We keep getting asked for a small spring balance by people who weigh feed sacks, game and suitcases. They want to hang it up or hold it, hook on the load and read up to 50 kg. It lives in a coat pocket or on a nail in a damp barn, so no batteries and nothing to adjust. Figure on ten weighings a week for ten years. We'd make 50,000 a year, and it should cost us no more than 4 euros each to make.

With nothing on it, I want it no longer than 380 mm overall. The case should be no more than 50 mm wide and 33 mm deep, counting whatever sticks out of the face, and the whole thing under 380 g. Slimmer and lighter is better. You should be able to read it to half a kilo and trust it to within 1 kg anywhere on the scale, and it has to go back to zero by itself when the load comes off.

At the top it must fasten one-handed to a ring or rail up to 8 mm thick and not fall off. At the bottom it has to take bag handles and ropes up to 20 mm thick, and also go through sackcloth. Somebody will hang 75 kg on it sooner or later. That mustn't bend anything for good or spoil the reading afterwards. It isn't for selling goods by weight, so we don't need trade approval.

---

Fifty kilograms is 490 N. The 75 kg overload is 735 N, and I take that as the proof load for everything between the top fastening and the hook. Ten weighings a week for ten years is about 5,200 cycles, so the spring can be judged on static stress. Half-kilogram marks should stand about a millimetre apart, which calls for a stroke near 100 mm. I settle on 94 mm: 1.88 mm for each kilogram.

**A straight scale on a stretched spring**

A round dial is the first alternative. In a 50 mm case its scale could run at about 20 mm radius, and 300 degrees of that is 105 mm, hardly longer than a straight scale. It would also need a rack, a pinion and a spindle. At 4 euros that decides it: the pointer moves with the load, one to one, beside a slot.

The second choice is how to load the spring. A compression spring around a drawbar is safe in overload, because its turns close. But some 21 turns of 3 mm wire plus the stroke make it 157 mm long on a 20 mm mean diameter. It would bow and need a guide, and rubbing there goes straight into the reading. An extension spring pulls itself straight. It needs a separate stop, which the case can provide.

So the load path is a snap hook, a flat lug, the spring, a flat runner and the load hook. Case, scale plate and pointer stay out of it in normal weighing.

**How slim the spring can be**

The wire is 3 mm, the mean diameter 20 mm, and there are 17.5 body turns; with the ends they act as about 19.1. The rate is 79,300 × 3⁴ / (8 × 20³ × 19.1), or 5.25 N/mm, and the coiler is trimmed to the 5.2 that the scale asks for. The stress at 50 kg is 8 × 490 × 20 / (π × 3³) = 925 MPa. That calls for oil-tempered silicon-chrome-vanadium wire of at least 2110 MPa, for which EN 13906-2 allows 0.45 × 2110 = 950 MPa.

I could relax this with 3.3 mm wire at 26 mm outside diameter, which would work at about 800 MPa. It would take the case to the full 33 mm and the mass to roughly 380 g, with nothing left for tolerance. I take the slim spring for now, but it has no margin at the stop, so its wire stays an open point.

The ends need care. An ordinary upright loop puts the wire in bending at a 10 mm lever: 490 × 10 / (π × 3³ / 32) is about 1850 MPa before any allowance for curvature. Instead, each end cones in through three half turns, of 9.8, 8.2 and 6.2 mm radius, to a flat end turn. That turn lies across both arms of a T on the lug or runner, so the pull is shared on either side of the axis. The wire's tail snaps behind one arm and stops the spring from unscrewing.

The pitch is 3.05 mm, so the turns stand just apart and there is no initial tension to overcome near zero. The spring is stress relieved, prestretched, phosphated and oiled.

**Runner, lug and the overload stop**

The runner is 2 mm S355 strip, edge-on to the plate, with a bar 19 mm wide. A slit in the case's bottom wall guides it with 0.3 mm each side, and its front edge runs 0.4 mm behind the plate. Its eye leaves 4 mm of steel on each side of a 10 mm hole: 735 / (2 × 4 × 2) = 46 MPa on average.

After 96.5 mm, 2.5 mm past the last tick, a shoulder on the runner lands on the bottom wall. The spring then holds about 503 N, so at proof load the shoulder takes the other 232 N. With a lever of 1.3 mm on a root 2.1 mm high, that is about 200 MPa, against a yield of 355. The excess goes up through the case to the lug's shoulders, and the spring is spared. A second shoulder catches the recoil 1.5 mm above zero. Between the two the runner hangs freely, so no stop can hide a zero error.

The lug is 2.5 mm S355. The case's top wall rests on its shoulders, and two staked nibs hold it from above. Its thinnest section, beside the hole and the staking dents, averages about 62 MPa at 735 N.

**Setting zero in a closed case**

Spring lengths will vary, so the pointer has to be settable once everything else is fixed. It is 1 mm steel, folded back through the plate's slot, and its leg has a long hole over a tang on the runner. It slides 1.2 mm either way, about 0.6 kg, and is then staked. An anvil backs the runner through a 6 mm hole in the case. The leg steps back 1.2 mm, so that the staked head stays behind the surfaces that may touch the plate.

**Case, plate and hook**

The case is 0.8 mm DC01, drawn as one trough with a flange. A folded channel would need separate ends, and the ends carry the overload. At 26.6 mm wide and 27.5 mm deep it takes three draws, which 50,000 a year pays for. The spring has 1 mm of room all round. The case is painted black.

The plate is 0.8 mm DC01, 45 by 168 mm, with ticks coined 0.2 mm deep so that wear doesn't wipe them off. It is brassed and lacquered. Long ticks mark even kilograms, shorter ones odd kilograms, and dashes the halves. The same die strikes a figure 4 mm high at every tenth kilogram; without figures the ticks would have to be counted. Four stock tubular rivets hold it.

The load hook is 5.6 mm 23MnB4 wire, pointed for sackcloth, with 27.4 mm inside the bowl. In a coat pocket the bare point can stab, so before release it needs a cap that stays tied to the balance. At proof load the bowl sees 735 × 16.5 / 17.2 in bending plus 30 MPa in tension, about 730 MPa, or 830 at the inside of the curve, so it is hardened to 36 HRC, roughly 1,100 MPa in tensile strength. As drawn the eye is soft, to be pressed shut.

At the top I buy a snap hook of DIN 5299 form C pattern on 8 mm rod. Tooling our own gate would not fit the price. All the flat pieces are pierced and blanked, and only the load hook's point is ground.

**Order of assembly**

1. Hook the lug's and the runner's T into the spring's ends aslant, and turn them along the wire until the tails snap over.
2. Lay this in the case, push the lug up through the top wall and stake it.
3. Fit the plate and set the rivets.
4. Pull the runner to proof load and ease it back. Put the pointer through the slot onto the tang, set zero with the hook's weight hung on, and stake it.
5. Pass the load hook's eye through the runner and press it shut.
6. Clip in the snap hook. Test at zero, half and full load.

**Check against the brief**

- Length: met as drawn, 338 mm hanging slack and about 345 mm pulled straight. The recoil buffer asked for below, with the longer neck and case, the new spring and a strap or handle, may add 35 mm at most, to be measured once it is in.
- Case: met as drawn, 45 mm wide and 29.8 mm deep over the pointer. The thicker spring wire asked for below has 3.2 mm of depth left.
- Mass: met as drawn, 341 g. Buffer, backing, the longer neck and case, the thicker spring wire, a strap or handle and the hook's cap have 39 g between them, to be weighed. My own aims were 330 mm and 260 g, and both are missed; the spring and the case around it account for much of the weight.
- Reading to half a kilogram: not shown as drawn. The marks stand 94 / 100 = 0.94 mm apart, and the nearest figure is never more than 5 kg away, but the pointer's tips reach about 6 mm from the middle and cover the dashes, which end at 5.6 mm. The dashes must run out past the tips.
- Within 1 kg: to be tested. Holding the spring rate to 1.5 % already uses 0.75 kg at full load, so little is left for friction.
- Return to zero: to be tested; friction and any set of the spring work against it.
- 8 mm ring or rail: met, as the gate opens 9.8 mm. The gate opens inwards only and its T-shaped tip locks into the nose, so the rail can't push it open from within. Its finger force is the supplier's to confirm.
- Held in the hand: not shown. The snap hook is the only grip, and its upper end is at most 21 mm wide inside, room for one finger. A strap or handle has to be worked out, within the length and mass that are left.
- 20 mm handles: met, 27.4 mm in the bowl. Sackcloth: to be tested.
- 75 kg: missed as drawn, as the spring can pass its allowed stress at the stop, and a load that drops off can dent the bottom wall. The hook's soft eye sees about 310 MPa before curvature is counted and 440 with it, where it may yield; it needs a harder temper that can still be pressed shut. The rest is to be tested: the edges of the lug's and runner's holes see several times their average stress, the bottom wall takes the stop's force, and the snap hook's strength is the supplier's.
- Coat pocket: missed as drawn, as the hook's point is bare. How its cap grips, and how it is tied so that it stays clear of the load, has to be worked out.
- Ten years in a damp barn: to be tested. Every steel piece is coated, but the case is not sealed.
- 4 euros: not costed; quotes for 50,000 a year have to settle it. The direct pointer, the blanked strip parts and the bought snap hook and rivets serve it.

The spring is the weakest point. At the stop it reaches 950 MPa, all that is allowed, and with the stop at its furthest, 3.7 mm past the last tick, 925 × 97.7 / 94 = 961 MPa, which is too much. It needs slightly thicker wire, with its turns and the case worked out anew. At 50 kg it sees about 1130 MPa once curvature is counted. It depends on the named wire and on the prestretch, and it isn't fit for continual cycling. A heavy load that drops off the hook can dent the bottom wall, as there is no buffer. The spring gives back up to ½ × 503 × 0.0965 = 24 J, so before release the recoil shoulder must move down to make room for a buffer that hangs clear of the wall at zero, and the wall needs a backing, both proved by letting 75 kg drop off; they add length and grams. How far the buffer gives has to be worked out first, and the backing's thickness from that: over 10 mm, 24 J would mean 2,400 N on average. As drawn the runner can't rise that far. The spring has 0.4 mm of play at the runner and 0.4 mm at the lug, and 17.5 × 0.05 mm between its turns, so it is solid at most 1.7 mm above zero; at 2.8 mm the pointer meets the end of its slot. The runner's neck below the T, the case and the slot must therefore grow by what the buffer gives. The model still lacks the buffer, the backing, the strap or handle and the hook's cap; its recoil shoulder has not yet been moved, nor have neck, case, slot and dashes been lengthened or the spring wire thickened. Depending on where the pointer is set, the stop lies 1.3 to 3.7 mm past the last tick. The ends of the case also show in the plate's scallops.

design.py (build123d, millimetres) builds the pieces and their assembly, and ends with product, the parts list, where each made piece names the folder of its shop programs.

FILE: design.py
"""Pocket spring balance, 50 kg. The case hangs along z; its origin is the middle of the plate's face."""
from math import cos, radians, sin

from build123d import *


# Scale plate
plate_w, plate_t, plate_r = 45, 0.8, 0.6
corner_z, crest_z = 74.5, 84
cove, horn, notch = (17.5, 76.2), (13.5, 80), (10.5, 79.5)  # the scallops of each end
slot_w, slot_bottom, slot_top = 5.5, -71.5, 35  # its top shows above the pointer, whose fold needs the room
rated_kg, zero_z, scale_l = 50, 27, 94
ticks = [(2, 26, 2.5, 9.5), (2, 25, 2.5, 7), (1, 50, 4.6, 5.6)]  # even, odd and half kilograms: kg apart, count, x from, x to
tick_w, line_x, line_w, mark_depth = 0.3, 19.3, 0.4, 0.2
figure_kg, figure_x, figure_pitch, figure_w, figure_line = 10, 10.6, 3, 1.8, 0.4  # a figure at every tenth kilogram, right of its tick
digits = {"0": [(0, 0), (0, 2), (1, 2), (1, 0), (0, 0)], "1": [(1, 0), (1, 2)], "2": [(0, 2), (1, 2), (1, 1), (0, 1), (0, 0), (1, 0)],
          "3": [(0, 2), (1, 2), (1, 1), (0, 1), (1, 1), (1, 0), (0, 0)], "4": [(0, 2), (0, 1), (1, 1), (1, 2), (1, 0)],
          "5": [(1, 2), (0, 2), (0, 1), (1, 1), (1, 0), (0, 0)]}  # straight strokes, in widths of a figure

# Tubular rivets, staggered
rivet_x = 17.5
rivets = [(rivet_x, 67.5), (-rivet_x, 19), (rivet_x, -20.5), (-rivet_x, -71.5)]
rivet_d, rivet_bore, rivet_hole = 2.5, 1.7, 2.7
rivet_head_d, rivet_head_h, rivet_head_r = 5, 0.9, 0.8
rivet_roll_d, rivet_roll_h, rivet_roll_r = 3.6, 0.5, 0.3

# Measuring spring: 5.2 N/mm, so 50 kg stretch it 94 mm. It then works at 925 MPa; EN 13906-2 allows 0.45 x 2110 = 950
wire_d, coil_r, coil_turns, coil_pitch = 3, 10, 17.5, 3.05  # the turns stand just apart, so there is no initial tension
lead_r, cone_r, turn_r = 9.8, 8.2, 6.2  # each end cones in by three half turns, bent tighter only as the load's lever shortens
cone_climb = 30  # degrees of the second that keep the pitch; from there on the end turn lies flat
tail_angle, tail_roll = 42, 60  # its tail dips into the coil and snaps behind an arm of lug or runner, so that it cannot unscrew
tare_l = 0.12  # the stretch under runner and hook, which hang freely at zero
phosphate = 0.007  # the wire is drawn with its coat
coil_play = 1
root_seat = coil_r - 2 * (lead_r - cone_r)  # the two arms pull on the end turn this far from the axis
tail_seat = 2 * turn_r - root_seat
cone_h = (180 + cone_climb) / 360 * coil_pitch

# Pointer: its wings ride just over the ticks, and its leg runs down behind the plate to the runner
pointer_y, pointer_t, pointer_r = -0.5, 1, 1
pointer_span, wing_top, wing_bottom, wing_top_r, wing_bottom_r = 12.6, 2, -2.2, 12, 5
stem_w, stem_l = 4.6, 4.2
tang, tang_play, tang_z, stake_lip, stake_h = 3, 0.2, 11, 0.5, 0.4
zero_set, leg_web = 1.2, 1.5  # in the shut case it is slid up or down by so much until it reads zero, and then staked
jog, jog_angle, jog_clear = 1.2, 30, 2  # above its slot the leg steps back, so that the stake lies well behind the runner's guide edge
leg_back, leg_end = pointer_y + 2 * pointer_r + pointer_t, tang_z - tang / 2 - zero_set - leg_web
foot_back, foot_top = leg_back + jog, tang_z + tang / 2 + zero_set + jog_clear
jog_r = pointer_r + pointer_t / 2
jog_l = (jog - 2 * jog_r * (1 - cos(radians(jog_angle)))) / sin(radians(jog_angle))
jog_top = foot_top + 2 * jog_r * sin(radians(jog_angle)) + jog_l * cos(radians(jog_angle))

# Housing
case_t, case_top, case_bottom, end_r = 0.8, 81, -82, 4
case_r = coil_r + wire_d / 2 + coil_play + case_t
axis_y = leg_back + coil_play + wire_d / 2 + coil_r
flange_w, flange_l, flange_lip, root_r = 44, 149, 1.5, 2
slit_play, lug_play = 0.3, 0.15  # the bottom wall is slit from the flange; the top wall has a hole for the lug
anvil_hole = 6  # behind the tang: the anvil backs the runner through it while the pointer is staked

# Runner and lug, edge-on to the plate
runner_t, lug_t, strip_r, neck_r = 2, 2.5, 0.6, 1.2
runner_eye_z, runner_eye_d, runner_hole = -89.5, 18, 10
play, bar_w, stop_h, stop_l, ramp = 0.4, 19, 2.1, 2.8, 0.9
head_z = tang_z + tang / 2 + 2 * zero_set + leg_web  # the runner backs the leg above and below its slot at every setting
arm_h, arm_r, arm_cover, notch_h, notch_play = 2.5, 1.7, 1.3, 3.4, 0.5  # each ends in a T, which is tilted into the spring's cone and turned home
overtravel, recoil = 2.5, 1.5  # past the last tick, and above zero, a shoulder of the runner meets the bottom wall
lug_eye_z, lug_eye_d, lug_hole, lug_crown, nib = 85.5, 16.5, 11, 1, 1
front_shoulder, back_shoulder, shoulder_h = 11.2, 10.6, 1.6
stroke = scale_l + overtravel
stop_z = case_bottom + case_t + stroke
edge_y, bar_back = plate_t + play, plate_t + play + bar_w
lower_turn = stop_z + stop_h + notch_h - wire_d / 2
upper_turn = lower_turn + coil_turns * coil_pitch + 2 * cone_h

# Load hook; bends are (degrees, radius)
hook_d, hook_tip, hook_shank, hook_tail = 5.6, 38, 46.5, 13.3
bowl_angle, bowl_r, eye_angle, eye_r = 170, 16.5, 210, 6.5
point_angle, point_bevel = 30, 45
hook_swing, hook_turn, hook_at = 11, -40, (0.6, axis_y - 0.4, runner_eye_z - 0.5)

# Carabiner, a bought snap hook after DIN 5299 form C on 8 mm rod, with the gate along y and its pin at y = 0
rod_d, small_r, hinge_top, hinge_l = 8, 8, 3, 6.5
flat_w, flat_t, flat_r = 7, 5.6, 2.4  # the small end is pressed flat
small_end = [(-18, small_r), (172, small_r), 12, (35, small_r)]
shoulder = (-24, small_r)
big_end = [(124, 10), (71, 30)]
nose_y, seam = 27, 0.5
tongue_t, tongue_root, fork_w, fork_end, fork_floor = 3, -5.8, 3.2, -3.5, 6.5
pin_x, pin_d, pin_hole, pin_head_d, pin_head_h, pin_head_r = -0.7, 2.4, 2.5, 3.2, 0.25, 0.3
catch_x, catch_d, catch_l, catch_neck, catch_w, catch_h = -0.5, 3, 2.8, 2, 4, 1.4  # the gate's T-shaped tip locks into the nose
gate_open = 38  # it then meets the spine, and stands 9.8 mm clear of the nose
clip_lean, clip_tilt, clip_turn, clip_at = -17, 13, 34, (0.7, axis_y - 1.4, lug_eye_z + 7.7)

ABOVE = (Align.CENTER, Align.MIN)
UP = (Align.CENTER, Align.CENTER, Align.MIN)
AHEAD = (Align.CENTER, Align.MIN, Align.CENTER)
BEHIND = (Align.CENTER, Align.MAX, Align.CENTER)


def plate_outline():
    with BuildSketch() as outline:
        with BuildLine():
            Line((plate_w / 2, 0), (plate_w / 2, corner_z))
            ThreePointArc((plate_w / 2, corner_z), cove, horn)
            Line(horn, notch)
            mirror(about=Plane.YZ)
            ThreePointArc(notch, (0, crest_z), (-notch[0], notch[1]))
            mirror(about=Plane.XZ)
        make_face()
        fillet(outline.vertices().filter_by(lambda v: abs(v.Y) > 1), plate_r)
    return outline.sketch


def plate_marks():
    """The ticks on both sides of the slot, their figures on the right, and a line along each edge."""
    with BuildSketch(Plane.XZ) as marks:
        for kg in range(0, rated_kg + 1, figure_kg):
            for n, digit in enumerate(str(kg)):
                left, middle = figure_x + n * figure_pitch, zero_z - kg * scale_l / rated_kg
                corners = [(left + x * figure_w, middle + (z - 1) * figure_w) for x, z in digits[digit]]
                for (x1, z1), (x2, z2) in zip(corners, corners[1:]):
                    with Locations(((x1 + x2) / 2, (z1 + z2) / 2)):
                        Rectangle(abs(x2 - x1) + figure_line, abs(z2 - z1) + figure_line)
        with Locations((0, zero_z - scale_l / 2)):
            for kg, count, inner, outer in ticks:
                with GridLocations(inner + outer, kg * scale_l / rated_kg, 2, count):
                    Rectangle(outer - inner, tick_w)
        with GridLocations(2 * line_x, 0, 2, 1):
            Rectangle(line_w, 2 * crest_z)
    return marks.sketch


def make_scale_plate():
    with BuildPart() as plate:
        with BuildSketch(Plane.XZ):
            add(plate_outline())
            with Locations((0, (slot_top + slot_bottom) / 2)):
                SlotOverall(slot_top - slot_bottom, slot_w, rotation=90, mode=Mode.SUBTRACT)
            with Locations(rivets):
                Circle(rivet_hole / 2, mode=Mode.SUBTRACT)
        extrude(amount=-plate_t)
        extrude(plate_marks(), -mark_depth, mode=Mode.SUBTRACT)
    return plate.part


def trough(inset):
    """All that lies before the housing's outer face (inset 0) or its inner face (inset case_t)."""
    with BuildPart() as form:
        with BuildSketch(Plane.XY.offset(case_bottom + inset)):
            SlotCenterToCenter(2 * axis_y, 2 * (case_r - inset), rotation=90)
            split(bisect_by=Plane.XZ, keep=Keep.BOTTOM)
        extrude(amount=case_top - case_bottom - 2 * inset)
        fillet(form.edges().filter_by(Axis.Z, reverse=True).filter_by(lambda e: e.center().Y > 1), end_r - inset)
        with Locations((0, plate_t + case_t - inset, 0)):
            Box(2.5 * plate_w, case_r, 3 * crest_z, align=BEHIND)
        fillet(form.faces().filter_by(Axis.Y).sort_by(Axis.Y)[-1].inner_wires()[0].edges(), root_r + inset)
    return form.part


def bottom_slit():
    """For the runner's bar; at the flange it widens for the pointer's leg."""
    with BuildSketch() as slit:
        Rectangle(runner_t + 2 * slit_play, bar_back + play, align=ABOVE)
        Rectangle(stem_w + 4 * slit_play, foot_back + 2 * play, align=ABOVE)
    return slit.sketch


def lug_opening():
    with BuildSketch() as opening:
        with Locations((0, axis_y)):
            Rectangle(lug_t + 2 * lug_play, lug_eye_d + 2 * lug_play)
    return opening.sketch


def make_housing():
    with BuildPart() as housing:
        add(trough(0))
        add(trough(case_t), mode=Mode.SUBTRACT)
        with BuildSketch(Plane.XZ) as flange:
            Rectangle(flange_w, flange_l)
            with Locations((0, (case_top + case_bottom) / 2)):
                Rectangle(2 * (case_r + flange_lip), case_top - case_bottom + 2 * flange_lip)
            fillet(flange.vertices().filter_by(lambda v: abs(v.Y) > case_top), end_r + flange_lip)
            fillet(flange.vertices().filter_by(lambda v: abs(v.X) == flange_w / 2), end_r)
            fillet(flange.vertices().filter_by(lambda v: abs(v.Y) == flange_l / 2 and abs(v.X) < rivet_x), neck_r)
            with Locations(rivets):
                Circle(rivet_hole / 2, mode=Mode.SUBTRACT)
        extrude(amount=-3 * case_r, mode=Mode.INTERSECT)
        for z, opening in ((case_bottom, bottom_slit()), (case_top, lug_opening())):
            extrude(Pos(Z=z) * opening, end_r, both=True, mode=Mode.SUBTRACT)
        with Locations(Location((0, axis_y + case_r, tang_z), (90, 0, 0))):
            Hole(anvil_hole / 2, case_r)
    return housing.part


def tee(z, up, t, tail_z):
    """Corners (y, z, radius) of a T, t thick, that hangs in the end turn at z and points up (1) or down (-1); the tail's notch reaches to tail_z."""
    inset, seat_z, top_z = wire_d / 2 + notch_play, z + up * wire_d / 2, z + up * (wire_d / 2 + arm_h)
    dip_z = seat_z + up * t ** 2 / (8 * turn_r) * sin(radians(tail_roll))  # the tail bears on the rim of its arm
    root, root_end = axis_y + up * (root_seat - inset), axis_y + up * (root_seat + arm_cover)
    tail, tail_end = axis_y - up * (tail_seat - inset), axis_y - up * (tail_seat + arm_cover)
    return [(root, seat_z - up * notch_h, wire_d / 2), (root, seat_z, wire_d / 2), (root_end, seat_z, strip_r), (root_end, top_z, arm_r),
            (tail_end, top_z, arm_r), (tail_end, dip_z, strip_r), (tail, dip_z, wire_d / 2), (tail, tail_z, wire_d / 2)]


def round_corners(outline, corners):
    for y, z, radius in corners:
        fillet(outline.vertices().sort_by_distance((y, z, 0))[0], radius)


def runner_outline(tang_l=pointer_t):
    recoil_z, notch_z = case_bottom - recoil, leg_end - zero_set - play
    eye_front, eye_back, stop_back = axis_y - runner_eye_d / 2, axis_y + runner_eye_d / 2, bar_back + stop_l
    back = [(eye_back, recoil_z), (bar_back, recoil_z), (bar_back, stop_z), (stop_back, stop_z), (stop_back, stop_z + stop_h)]  # the two stops
    head = tee(lower_turn, 1, runner_t, head_z)
    front = [(edge_y + ramp, notch_z), (edge_y, notch_z - leg_web), (edge_y, case_bottom - flange_lip), (eye_front, runner_eye_z)]  # the guide edge
    with BuildSketch() as outline:
        with BuildLine():
            Polyline((eye_back, runner_eye_z), *back, *[corner[:2] for corner in head], (foot_back, head_z), (foot_back, notch_z), *front)
            CenterArc((axis_y, runner_eye_z), runner_eye_d / 2, 180, 180)
        make_face()
        round_corners(outline, [*head, (foot_back, notch_z, play), *[(y, z, strip_r) for y, z in back + front]])
        with Locations((foot_back - tang_l / 2, tang_z)):
            Rectangle(tang_l, tang)
        with Locations((axis_y, runner_eye_z)):
            Circle(runner_hole / 2, mode=Mode.SUBTRACT)
    return outline.sketch


def make_runner():
    with BuildPart() as runner:
        with BuildSketch(Plane.YZ):
            add(runner_outline())
        extrude(amount=runner_t / 2, both=True)
        with Locations((0, foot_back - pointer_t, tang_z)):
            Box(runner_t + 2 * stake_lip, stake_h, tang + 2 * stake_lip, align=BEHIND)  # the tang, staked over the pointer's leg
    return runner.part


def lug_outline(staked=True):
    wall_z, bend_r = case_top - case_t, end_r - case_t
    front, back, flat_end = axis_y - front_shoulder, axis_y + back_shoulder, axis_y + case_r - end_r
    foot = tee(upper_turn, -1, lug_t, wall_z - shoulder_h)
    with BuildSketch() as outline:
        Polygon((front, wall_z), (front, foot[0][1]), *[corner[:2] for corner in foot], (back, foot[-1][1]), (back, wall_z), align=None)  # the housing's top wall lies on both shoulders
        with Locations((0, wall_z - case_r / 2)):
            RectangleRounded(2 * (flat_end + bend_r), case_r, bend_r, mode=Mode.INTERSECT)  # the back one follows its corner
        round_corners(outline, foot)
        fillet(outline.vertices().filter_by(lambda v: not front + 0.01 < v.X < back - 0.01), strip_r)
        with Locations((axis_y, wall_z)):
            Rectangle(lug_eye_d, lug_eye_z + lug_crown - wall_z, align=ABOVE)
        with Locations((axis_y, lug_eye_z + lug_crown)):
            Circle(lug_eye_d / 2)
        if staked:
            with Locations((axis_y, case_top)):
                Trapezoid(lug_eye_d + 2 * nib, 2 * nib, 60, align=ABOVE)  # two nibs, staked down onto that wall
            with Locations([(axis_y + side * lug_eye_d / 2, case_top + 2.5 * nib) for side in (1, -1)]):
                Circle(0.75 * nib, mode=Mode.SUBTRACT)  # the dents that the punch leaves
        with Locations((axis_y, lug_eye_z)):
            Circle(lug_hole / 2, mode=Mode.SUBTRACT)
    return outline.sketch


def make_lug():
    with BuildPart() as lug:
        with BuildSketch(Plane.YZ):
            add(lug_outline())
        extrude(amount=lug_t / 2, both=True)
    return lug.part


def pointer_outline(leg=0):
    """The face about the line of its tips; leg is the flat length that is folded back through the slot."""
    x, tip = stem_w / 2, (pointer_span / 2, 0)
    with BuildSketch() as outline:
        with BuildLine():
            Polyline((0, -stem_l), (x, -stem_l), (x, wing_bottom))
            RadiusArc((x, wing_bottom), tip, -wing_bottom_r)
            RadiusArc(tip, (x, wing_top), -wing_top_r)
            Line((x, wing_top), (0, wing_top))
            mirror(about=Plane.YZ)
        make_face()
        fillet(outline.vertices().filter_by(lambda v: v.Y < wing_top / 2 and abs(v.X) > 1), pointer_t / 2)
        Rectangle(stem_w, wing_top + leg, align=ABOVE)
    return outline.sketch


def make_pointer():
    fold_z = zero_z + wing_top
    leg = Plane.YZ * centre_line((leg_back - pointer_t / 2, fold_z), (0, -1), [fold_z - jog_top, (jog_angle, jog_r), jog_l, (-jog_angle, jog_r), foot_top - leg_end])
    with BuildPart() as pointer:
        with BuildSketch(Plane.XZ.offset(-pointer_y)):
            with Locations((0, zero_z)):
                add(pointer_outline())
        extrude(amount=pointer_t)
        revolve(pointer.faces().sort_by(Axis.Z)[-1], Axis((0, pointer_y + pointer_r, fold_z), (-1, 0, 0)), 180)  # the fold guides it in the slot
        with BuildSketch(Plane.XY.offset(fold_z)):
            with Locations((0, leg_back - pointer_t / 2)):
                Rectangle(stem_w, pointer_t)
        sweep(path=leg)
        with Locations((0, foot_back, tang_z)):
            Box(runner_t + tang_play, pointer_t, tang + 2 * zero_set, align=BEHIND, mode=Mode.SUBTRACT)
    return pointer.part


def helix_wire(radius, turns):
    """Right-handed about z, from the -y side."""
    with BuildPart() as wire:
        with BuildSketch(Plane.YZ):
            with Locations((-radius, 0)):
                Circle(wire_d / 2 + phosphate)
        sweep(path=Edge.make_helix(coil_pitch, turns * coil_pitch, radius).rotate(Axis.Z, -90), is_frenet=True)
    return wire.part


def make_spring():
    """Along z from the lower end turn."""
    d = wire_d + 2 * phosphate
    end = (Pos(Y=-tail_seat) * Rot(X=tail_roll) * bent_rod(d, (0, 0, 0), (-1, 0, 0), [(-tail_angle, turn_r)])
           + bent_rod(d, (0, -tail_seat, 0), (1, 0, 0), [(180, turn_r), (180 - cone_climb, cone_r)])
           + Pos(Y=root_seat - cone_r) * Rot(Z=-cone_climb) * helix_wire(cone_r, cone_climb / 360)
           + Pos(0, coil_r - lead_r, cone_h - coil_pitch / 2) * helix_wire(lead_r, 0.5))
    quarter = helix_wire(coil_r, 0.25)
    with BuildPart() as spring:
        with Locations([Pos(Z=cone_h + k * coil_pitch / 4) * Rot(Z=180 + 90 * k) for k in range(round(4 * coil_turns))]):
            add(quarter)
        with Locations(Pos(), Pos(Z=upper_turn - lower_turn) * Rot(X=180)):
            add(end)
    return spring.part


def make_rivet():
    grip = plate_t + case_t
    with BuildPart() as rivet:
        Cylinder(rivet_head_d / 2, rivet_head_h, align=UP)
        fillet(rivet.edges().sort_by(Axis.Z)[-1], rivet_head_r)
        with Locations((0, 0, -grip - rivet_roll_h)):
            Cylinder(rivet_d / 2, grip + rivet_roll_h, align=UP)
            Cylinder(rivet_roll_d / 2, rivet_roll_h, align=UP)
        Hole(rivet_bore / 2)
        fillet(rivet.edges().group_by(Axis.Z)[0] + rivet.edges().group_by(Axis.Z)[-1].sort_by(SortBy.RADIUS)[:1], rivet_roll_r)
    return rivet.part


def centre_line(start, heading, moves):
    """Straights and (degrees, radius) bends in the XY plane; positive bends go left."""
    at, way = Vector(start), Vector(heading)
    with BuildLine() as path:
        for move in moves:
            edge = JernArc(at, way, move[1], move[0]) if isinstance(move, tuple) else Line(at, at + way * move)
            at, way = edge @ 1, edge % 1
    return path.wire()


def bent_rod(d, start, heading, moves):
    path = centre_line(start, heading, moves)
    with BuildPart() as rod:
        with BuildSketch(Plane(start, z_dir=heading)):
            Circle(d / 2)
        sweep(path=path)
    return rod.part


def hook_path(eye=eye_angle):
    """From the point, which is the origin, to the end of the eye; an eye that is still open has the longer tail."""
    return (0, 0, 0), (0, -1, 0), [hook_tip, (-bowl_angle, bowl_r), hook_shank, (eye, eye_r), hook_tail + eye_r * radians(eye_angle - eye)]


def make_hook(eye=eye_angle):
    with BuildPart() as hook:
        add(bent_rod(hook_d, *hook_path(eye)))
        for side, outside in ((1, Align.MIN), (-1, Align.MAX)):  # four facets make the point
            with Locations([Rot(Z=side * point_angle) * Rot(Y=face * (90 - point_bevel)) for face in (1, -1)]):
                Box(hook_d, 4 * hook_d, 2 * hook_d, align=(outside, Align.CENTER, Align.CENTER), mode=Mode.SUBTRACT)
    return hook.part


def frame_path():
    """From the hinge round to the nose; spine and nose are as long as brings the nose in line with the gate."""
    start, heading = (0, hinge_top, 0), (0, -1, 0)
    end = centre_line(start, heading, [hinge_l, *small_end, shoulder, *big_end]) @ 1
    lean = radians(sum(angle for angle, _ in big_end) - 180)
    spine = -end.X / sin(lean)
    return start, heading, [hinge_l, *small_end, shoulder, spine, *big_end, end.Y + spine * cos(lean) - nose_y]


def catch(gap=0):
    """The T on the gate's tip, and with a gap its pocket in the nose."""
    with BuildPart() as tee:
        with BuildSketch(Plane.YZ.offset(catch_x)):
            with Locations((nose_y + catch_l / 2 - seam / 2, 0)):
                Rectangle(catch_l + seam, catch_neck + gap)
            with Locations((nose_y + catch_l - catch_h / 2, 0)):
                Rectangle(catch_h + 2 * gap, catch_w + gap)
        extrude(amount=rod_d if gap else catch_d)
    return tee.part


def make_carabiner_frame():
    start, heading, moves = frame_path()
    with BuildPart() as frame:
        for run, flat in (([hinge_l, small_end[0]], False), (small_end[1:], True), (moves[len(small_end) + 1:], False)):
            path = centre_line(start, heading, run)
            with BuildSketch(Plane(start, (0, 0, 1), heading)):
                RectangleRounded(flat_w, flat_t, flat_r) if flat else Circle(rod_d / 2)
            sweep(path=path)
            start, heading = path @ 1, path % 1
        with Locations([(0, tongue_root, side * (tongue_t + rod_d) / 2) for side in (1, -1)]):
            Box(1.5 * rod_d, 1.5 * rod_d, rod_d, align=AHEAD, mode=Mode.SUBTRACT)  # the tongue's two cheeks
        with Locations((pin_x, 0)):
            Hole(pin_hole / 2)
        add(catch(seam), mode=Mode.SUBTRACT)
    return frame.part

def make_gate():
    """With its pin; the spring inside it comes with the unit."""
    with BuildPart() as gate:
        with BuildSketch(Plane.XZ.offset(-fork_end)):
            Circle(rod_d / 2)
        extrude(amount=fork_end - nose_y + seam)
        add(catch())
        with Locations((0, fork_floor)):
            Box(2 * rod_d, 2 * rod_d, fork_w, align=BEHIND, mode=Mode.SUBTRACT)
        with Locations((pin_x, 0)):
            Cylinder(pin_d / 2, rod_d)
        with Locations([(pin_x, 0, side * (rod_d / 2 - pin_head_h)) for side in (1, -1)]):
            Cylinder(pin_head_d / 2, 4 * pin_head_h)
        fillet(gate.edges().group_by(Axis.Z)[0] + gate.edges().group_by(Axis.Z)[-1], pin_head_r)
    return gate.part


def at(place, *point):
    return list((place * Pos(*point)).position)


def way(place, *direction):
    return list((place * Pos(*direction)).position - place.position)


if __name__ == "__main__":
    hook, rivet = make_hook(), make_rivet()
    eye_centre = centre_line(*hook_path()).edges().filter_by(GeomType.CIRCLE).sort_by(SortBy.RADIUS)[0].arc_center
    small_centre = centre_line(*frame_path()).edges().sort_by(Axis.Y)[0].arc_center
    upright = Pos(hook_at) * Rot(Z=hook_turn) * Rot(Y=hook_swing) * Rot(X=90)
    in_eye = upright * Pos(Y=-eye_r) * Rot(Z=bowl_angle - 180) * Pos(-eye_centre)
    case = Pos(Z=-(in_eye * hook).bounding_box().min.Z)
    hung = case * in_eye
    clip = case * Pos(clip_at) * Rot(Z=clip_turn) * Rot(X=clip_tilt) * Rot(Y=clip_lean) * Rot(X=90) * Pos(-small_centre)
    assembly = Compound(children=[
        case * make_housing(),  # Housing-1
        case * make_scale_plate(),  # Scale plate-1
        *[case * Location((x, 0, z), (90, 0, 0)) * rivet for x, z in rivets],  # Rivet
        case * make_lug(),  # Lug-1
        case * Pos(0, axis_y, lower_turn) * make_spring(),  # Spring-1
        case * make_runner(),  # Runner-1
        case * make_pointer(),  # Pointer-1
        hung * hook,  # Hook-1
        clip * make_carabiner_frame(),  # Carabiner frame-1
        clip * make_gate(),  # Gate-1
    ])

    rivet_copies = [f"Rivet-{n + 1}" for n in range(len(rivets))]
    rated_newtons = round(9.81 * rated_kg)
    lower_end, upper_end = at(case, 0, axis_y, lower_turn), at(case, 0, axis_y, upper_turn)
    snap_hook = {"bought": "snap hook 8 x 90 with sprung gate, pattern of DIN 5299 form C", "material": "steel", "finish": "zinc steel"}
    eye_axis = {"at": at(hung, *eye_centre), "axis": way(hung, 0, 0, -1)}
    clip_axis = {"at": at(clip, *small_centre), "axis": way(clip, 0, 0, 1)}
    product = {
        "name": "Pocket spring balance, 50 kg",
        "yearly": 50000,

        "pieces": {
            "Housing": {"folder": "housing", "material": "steel DC01", "finish": "black paint"},
            "Scale plate": {"folder": "scale_plate", "material": "steel DC01", "finish": "#dc8630 paint"},  # clear amber lacquer over brass
            "Rivet": {"bought": "tubular rivet 2.5 x 4, head 5", "material": "brass", "finish": "copper", "set": True},
            "Lug": {"folder": "lug", "material": "structural steel S355", "finish": "zinc steel", "set": True},
            # Oil-tempered wire, EN 10270-2 FDSiCrV of 2110 MPa or more, phosphated black
            "Spring": {"folder": "spring", "material": "spring steel", "finish": "blackened steel"},
            "Runner": {"folder": "runner", "material": "structural steel S355", "finish": "blackened steel", "set": True},
            "Pointer": {"folder": "pointer", "material": "mild steel S235", "finish": "blackened steel"},
            "Hook": {"folder": "hook", "material": "bolt steel 23MnB4", "finish": "zinc steel", "set": True},  # bowl 36 HRC, eye soft
            "Carabiner frame": snap_hook,
            "Gate": snap_hook,
        },
        "bodies": {"case": ["Housing-1"], "runner": ["Runner-1", "Pointer-1"], "hook": ["Hook-1"], "carabiner": ["Carabiner frame-1"], "gate": ["Gate-1"]},
        "joins": [*[[copy, sheet, "stake"] for copy in rivet_copies for sheet in ("Housing-1", "Scale plate-1")],
                  ["Lug-1", "Housing-1", "stake"], ["Runner-1", "Pointer-1", "stake"]],
        "joints": [
            {"name": "weigh", "type": "slide", "on": "case", "moves": "runner", "at": at(case, 0, axis_y, zero_z), "axis": [0, 0, -1],
             "range": [-recoil, stroke], "holds_by": "load"},
            # Hook and carabiner are linked rings, which also twist and lean in their holes
            {"name": "swing", "type": "hinge", "on": "runner", "moves": "hook", **eye_axis, "slack": True},
            {"name": "hang", "type": "hinge", "on": "case", "moves": "carabiner", **clip_axis, "slack": True},
            {"name": "gate", "type": "hinge", "on": "carabiner", "moves": "gate", "at": at(clip, pin_x, 0, 0), "axis": way(clip, 0, 0, -1), "range": [0, gate_open]},
        ],
        "stops": [*[{"joint": "weigh", "at": end, "between": ["Runner-1", "Housing-1"]} for end in (-recoil, stroke)],
                  *[{"joint": "gate", "at": end, "between": ["Gate-1", "Carabiner frame-1"]} for end in (0, gate_open)]],
        "springs": [{"copy": "Spring-1", "from": ["case", upper_end], "to": ["runner", lower_end]}],
        "order": [
            {"put": ["Housing-1"]},
            {"group": "movement", "steps": [
                {"put": ["Spring-1"]},
                {"put": ["Lug-1"], "along": "Spring-1"},  # each T is hooked into the cone aslant, and turned along the wire, over its tail
                {"put": ["Runner-1"], "along": "Spring-1"}]},
            {"put": ["@movement"], "path": [[0, 0, -lug_eye_d], [0, -30, 0]]},
            {"put": ["Scale plate-1"], "from": [0, -1, 0], "travel": 10},
            {"put": rivet_copies, "from": [0, -1, 0], "travel": 10},
            {"put": ["Pointer-1"], "from": [0, -1, 0], "travel": 10},
            {"put": ["Hook-1"], "turn": {**eye_axis, "angle": 90}, "from": way(upright, 1, 0, 0), "travel": 30},
            {"put": ["Carabiner frame-1", "Gate-1"], "from": [0, 0, 1], "travel": 20},  # with its gate pressed open, it is hooked through the lug
        ],
        "show": [{"move": {"gate": gate_open}, "seconds": 0.8}, {"move": {"gate": 0}, "seconds": 0.4},
                 {"move": {"weigh": scale_l / 2, "swing": 12}, "seconds": 1.4}, {"move": {"weigh": scale_l}, "seconds": 1.6},
                 {"move": {"weigh": 0, "swing": 0}, "seconds": 1.8}],
        "carries": [{"on": ["Hook-1"], "newtons": rated_newtons}],
        "spec": {"size": [None, None, 330], "grams": 260,
                 "loads": [{"on": "Hook-1", "newtons": rated_newtons, "way": [0, 0, -1], "at": at(hung, -bowl_r, hook_d / 2 - hook_tip - bowl_r, 0)}]},
        "stands": False,
        "mounted": ["Carabiner frame-1"],  # it hangs freely from a beam or a hand
    }
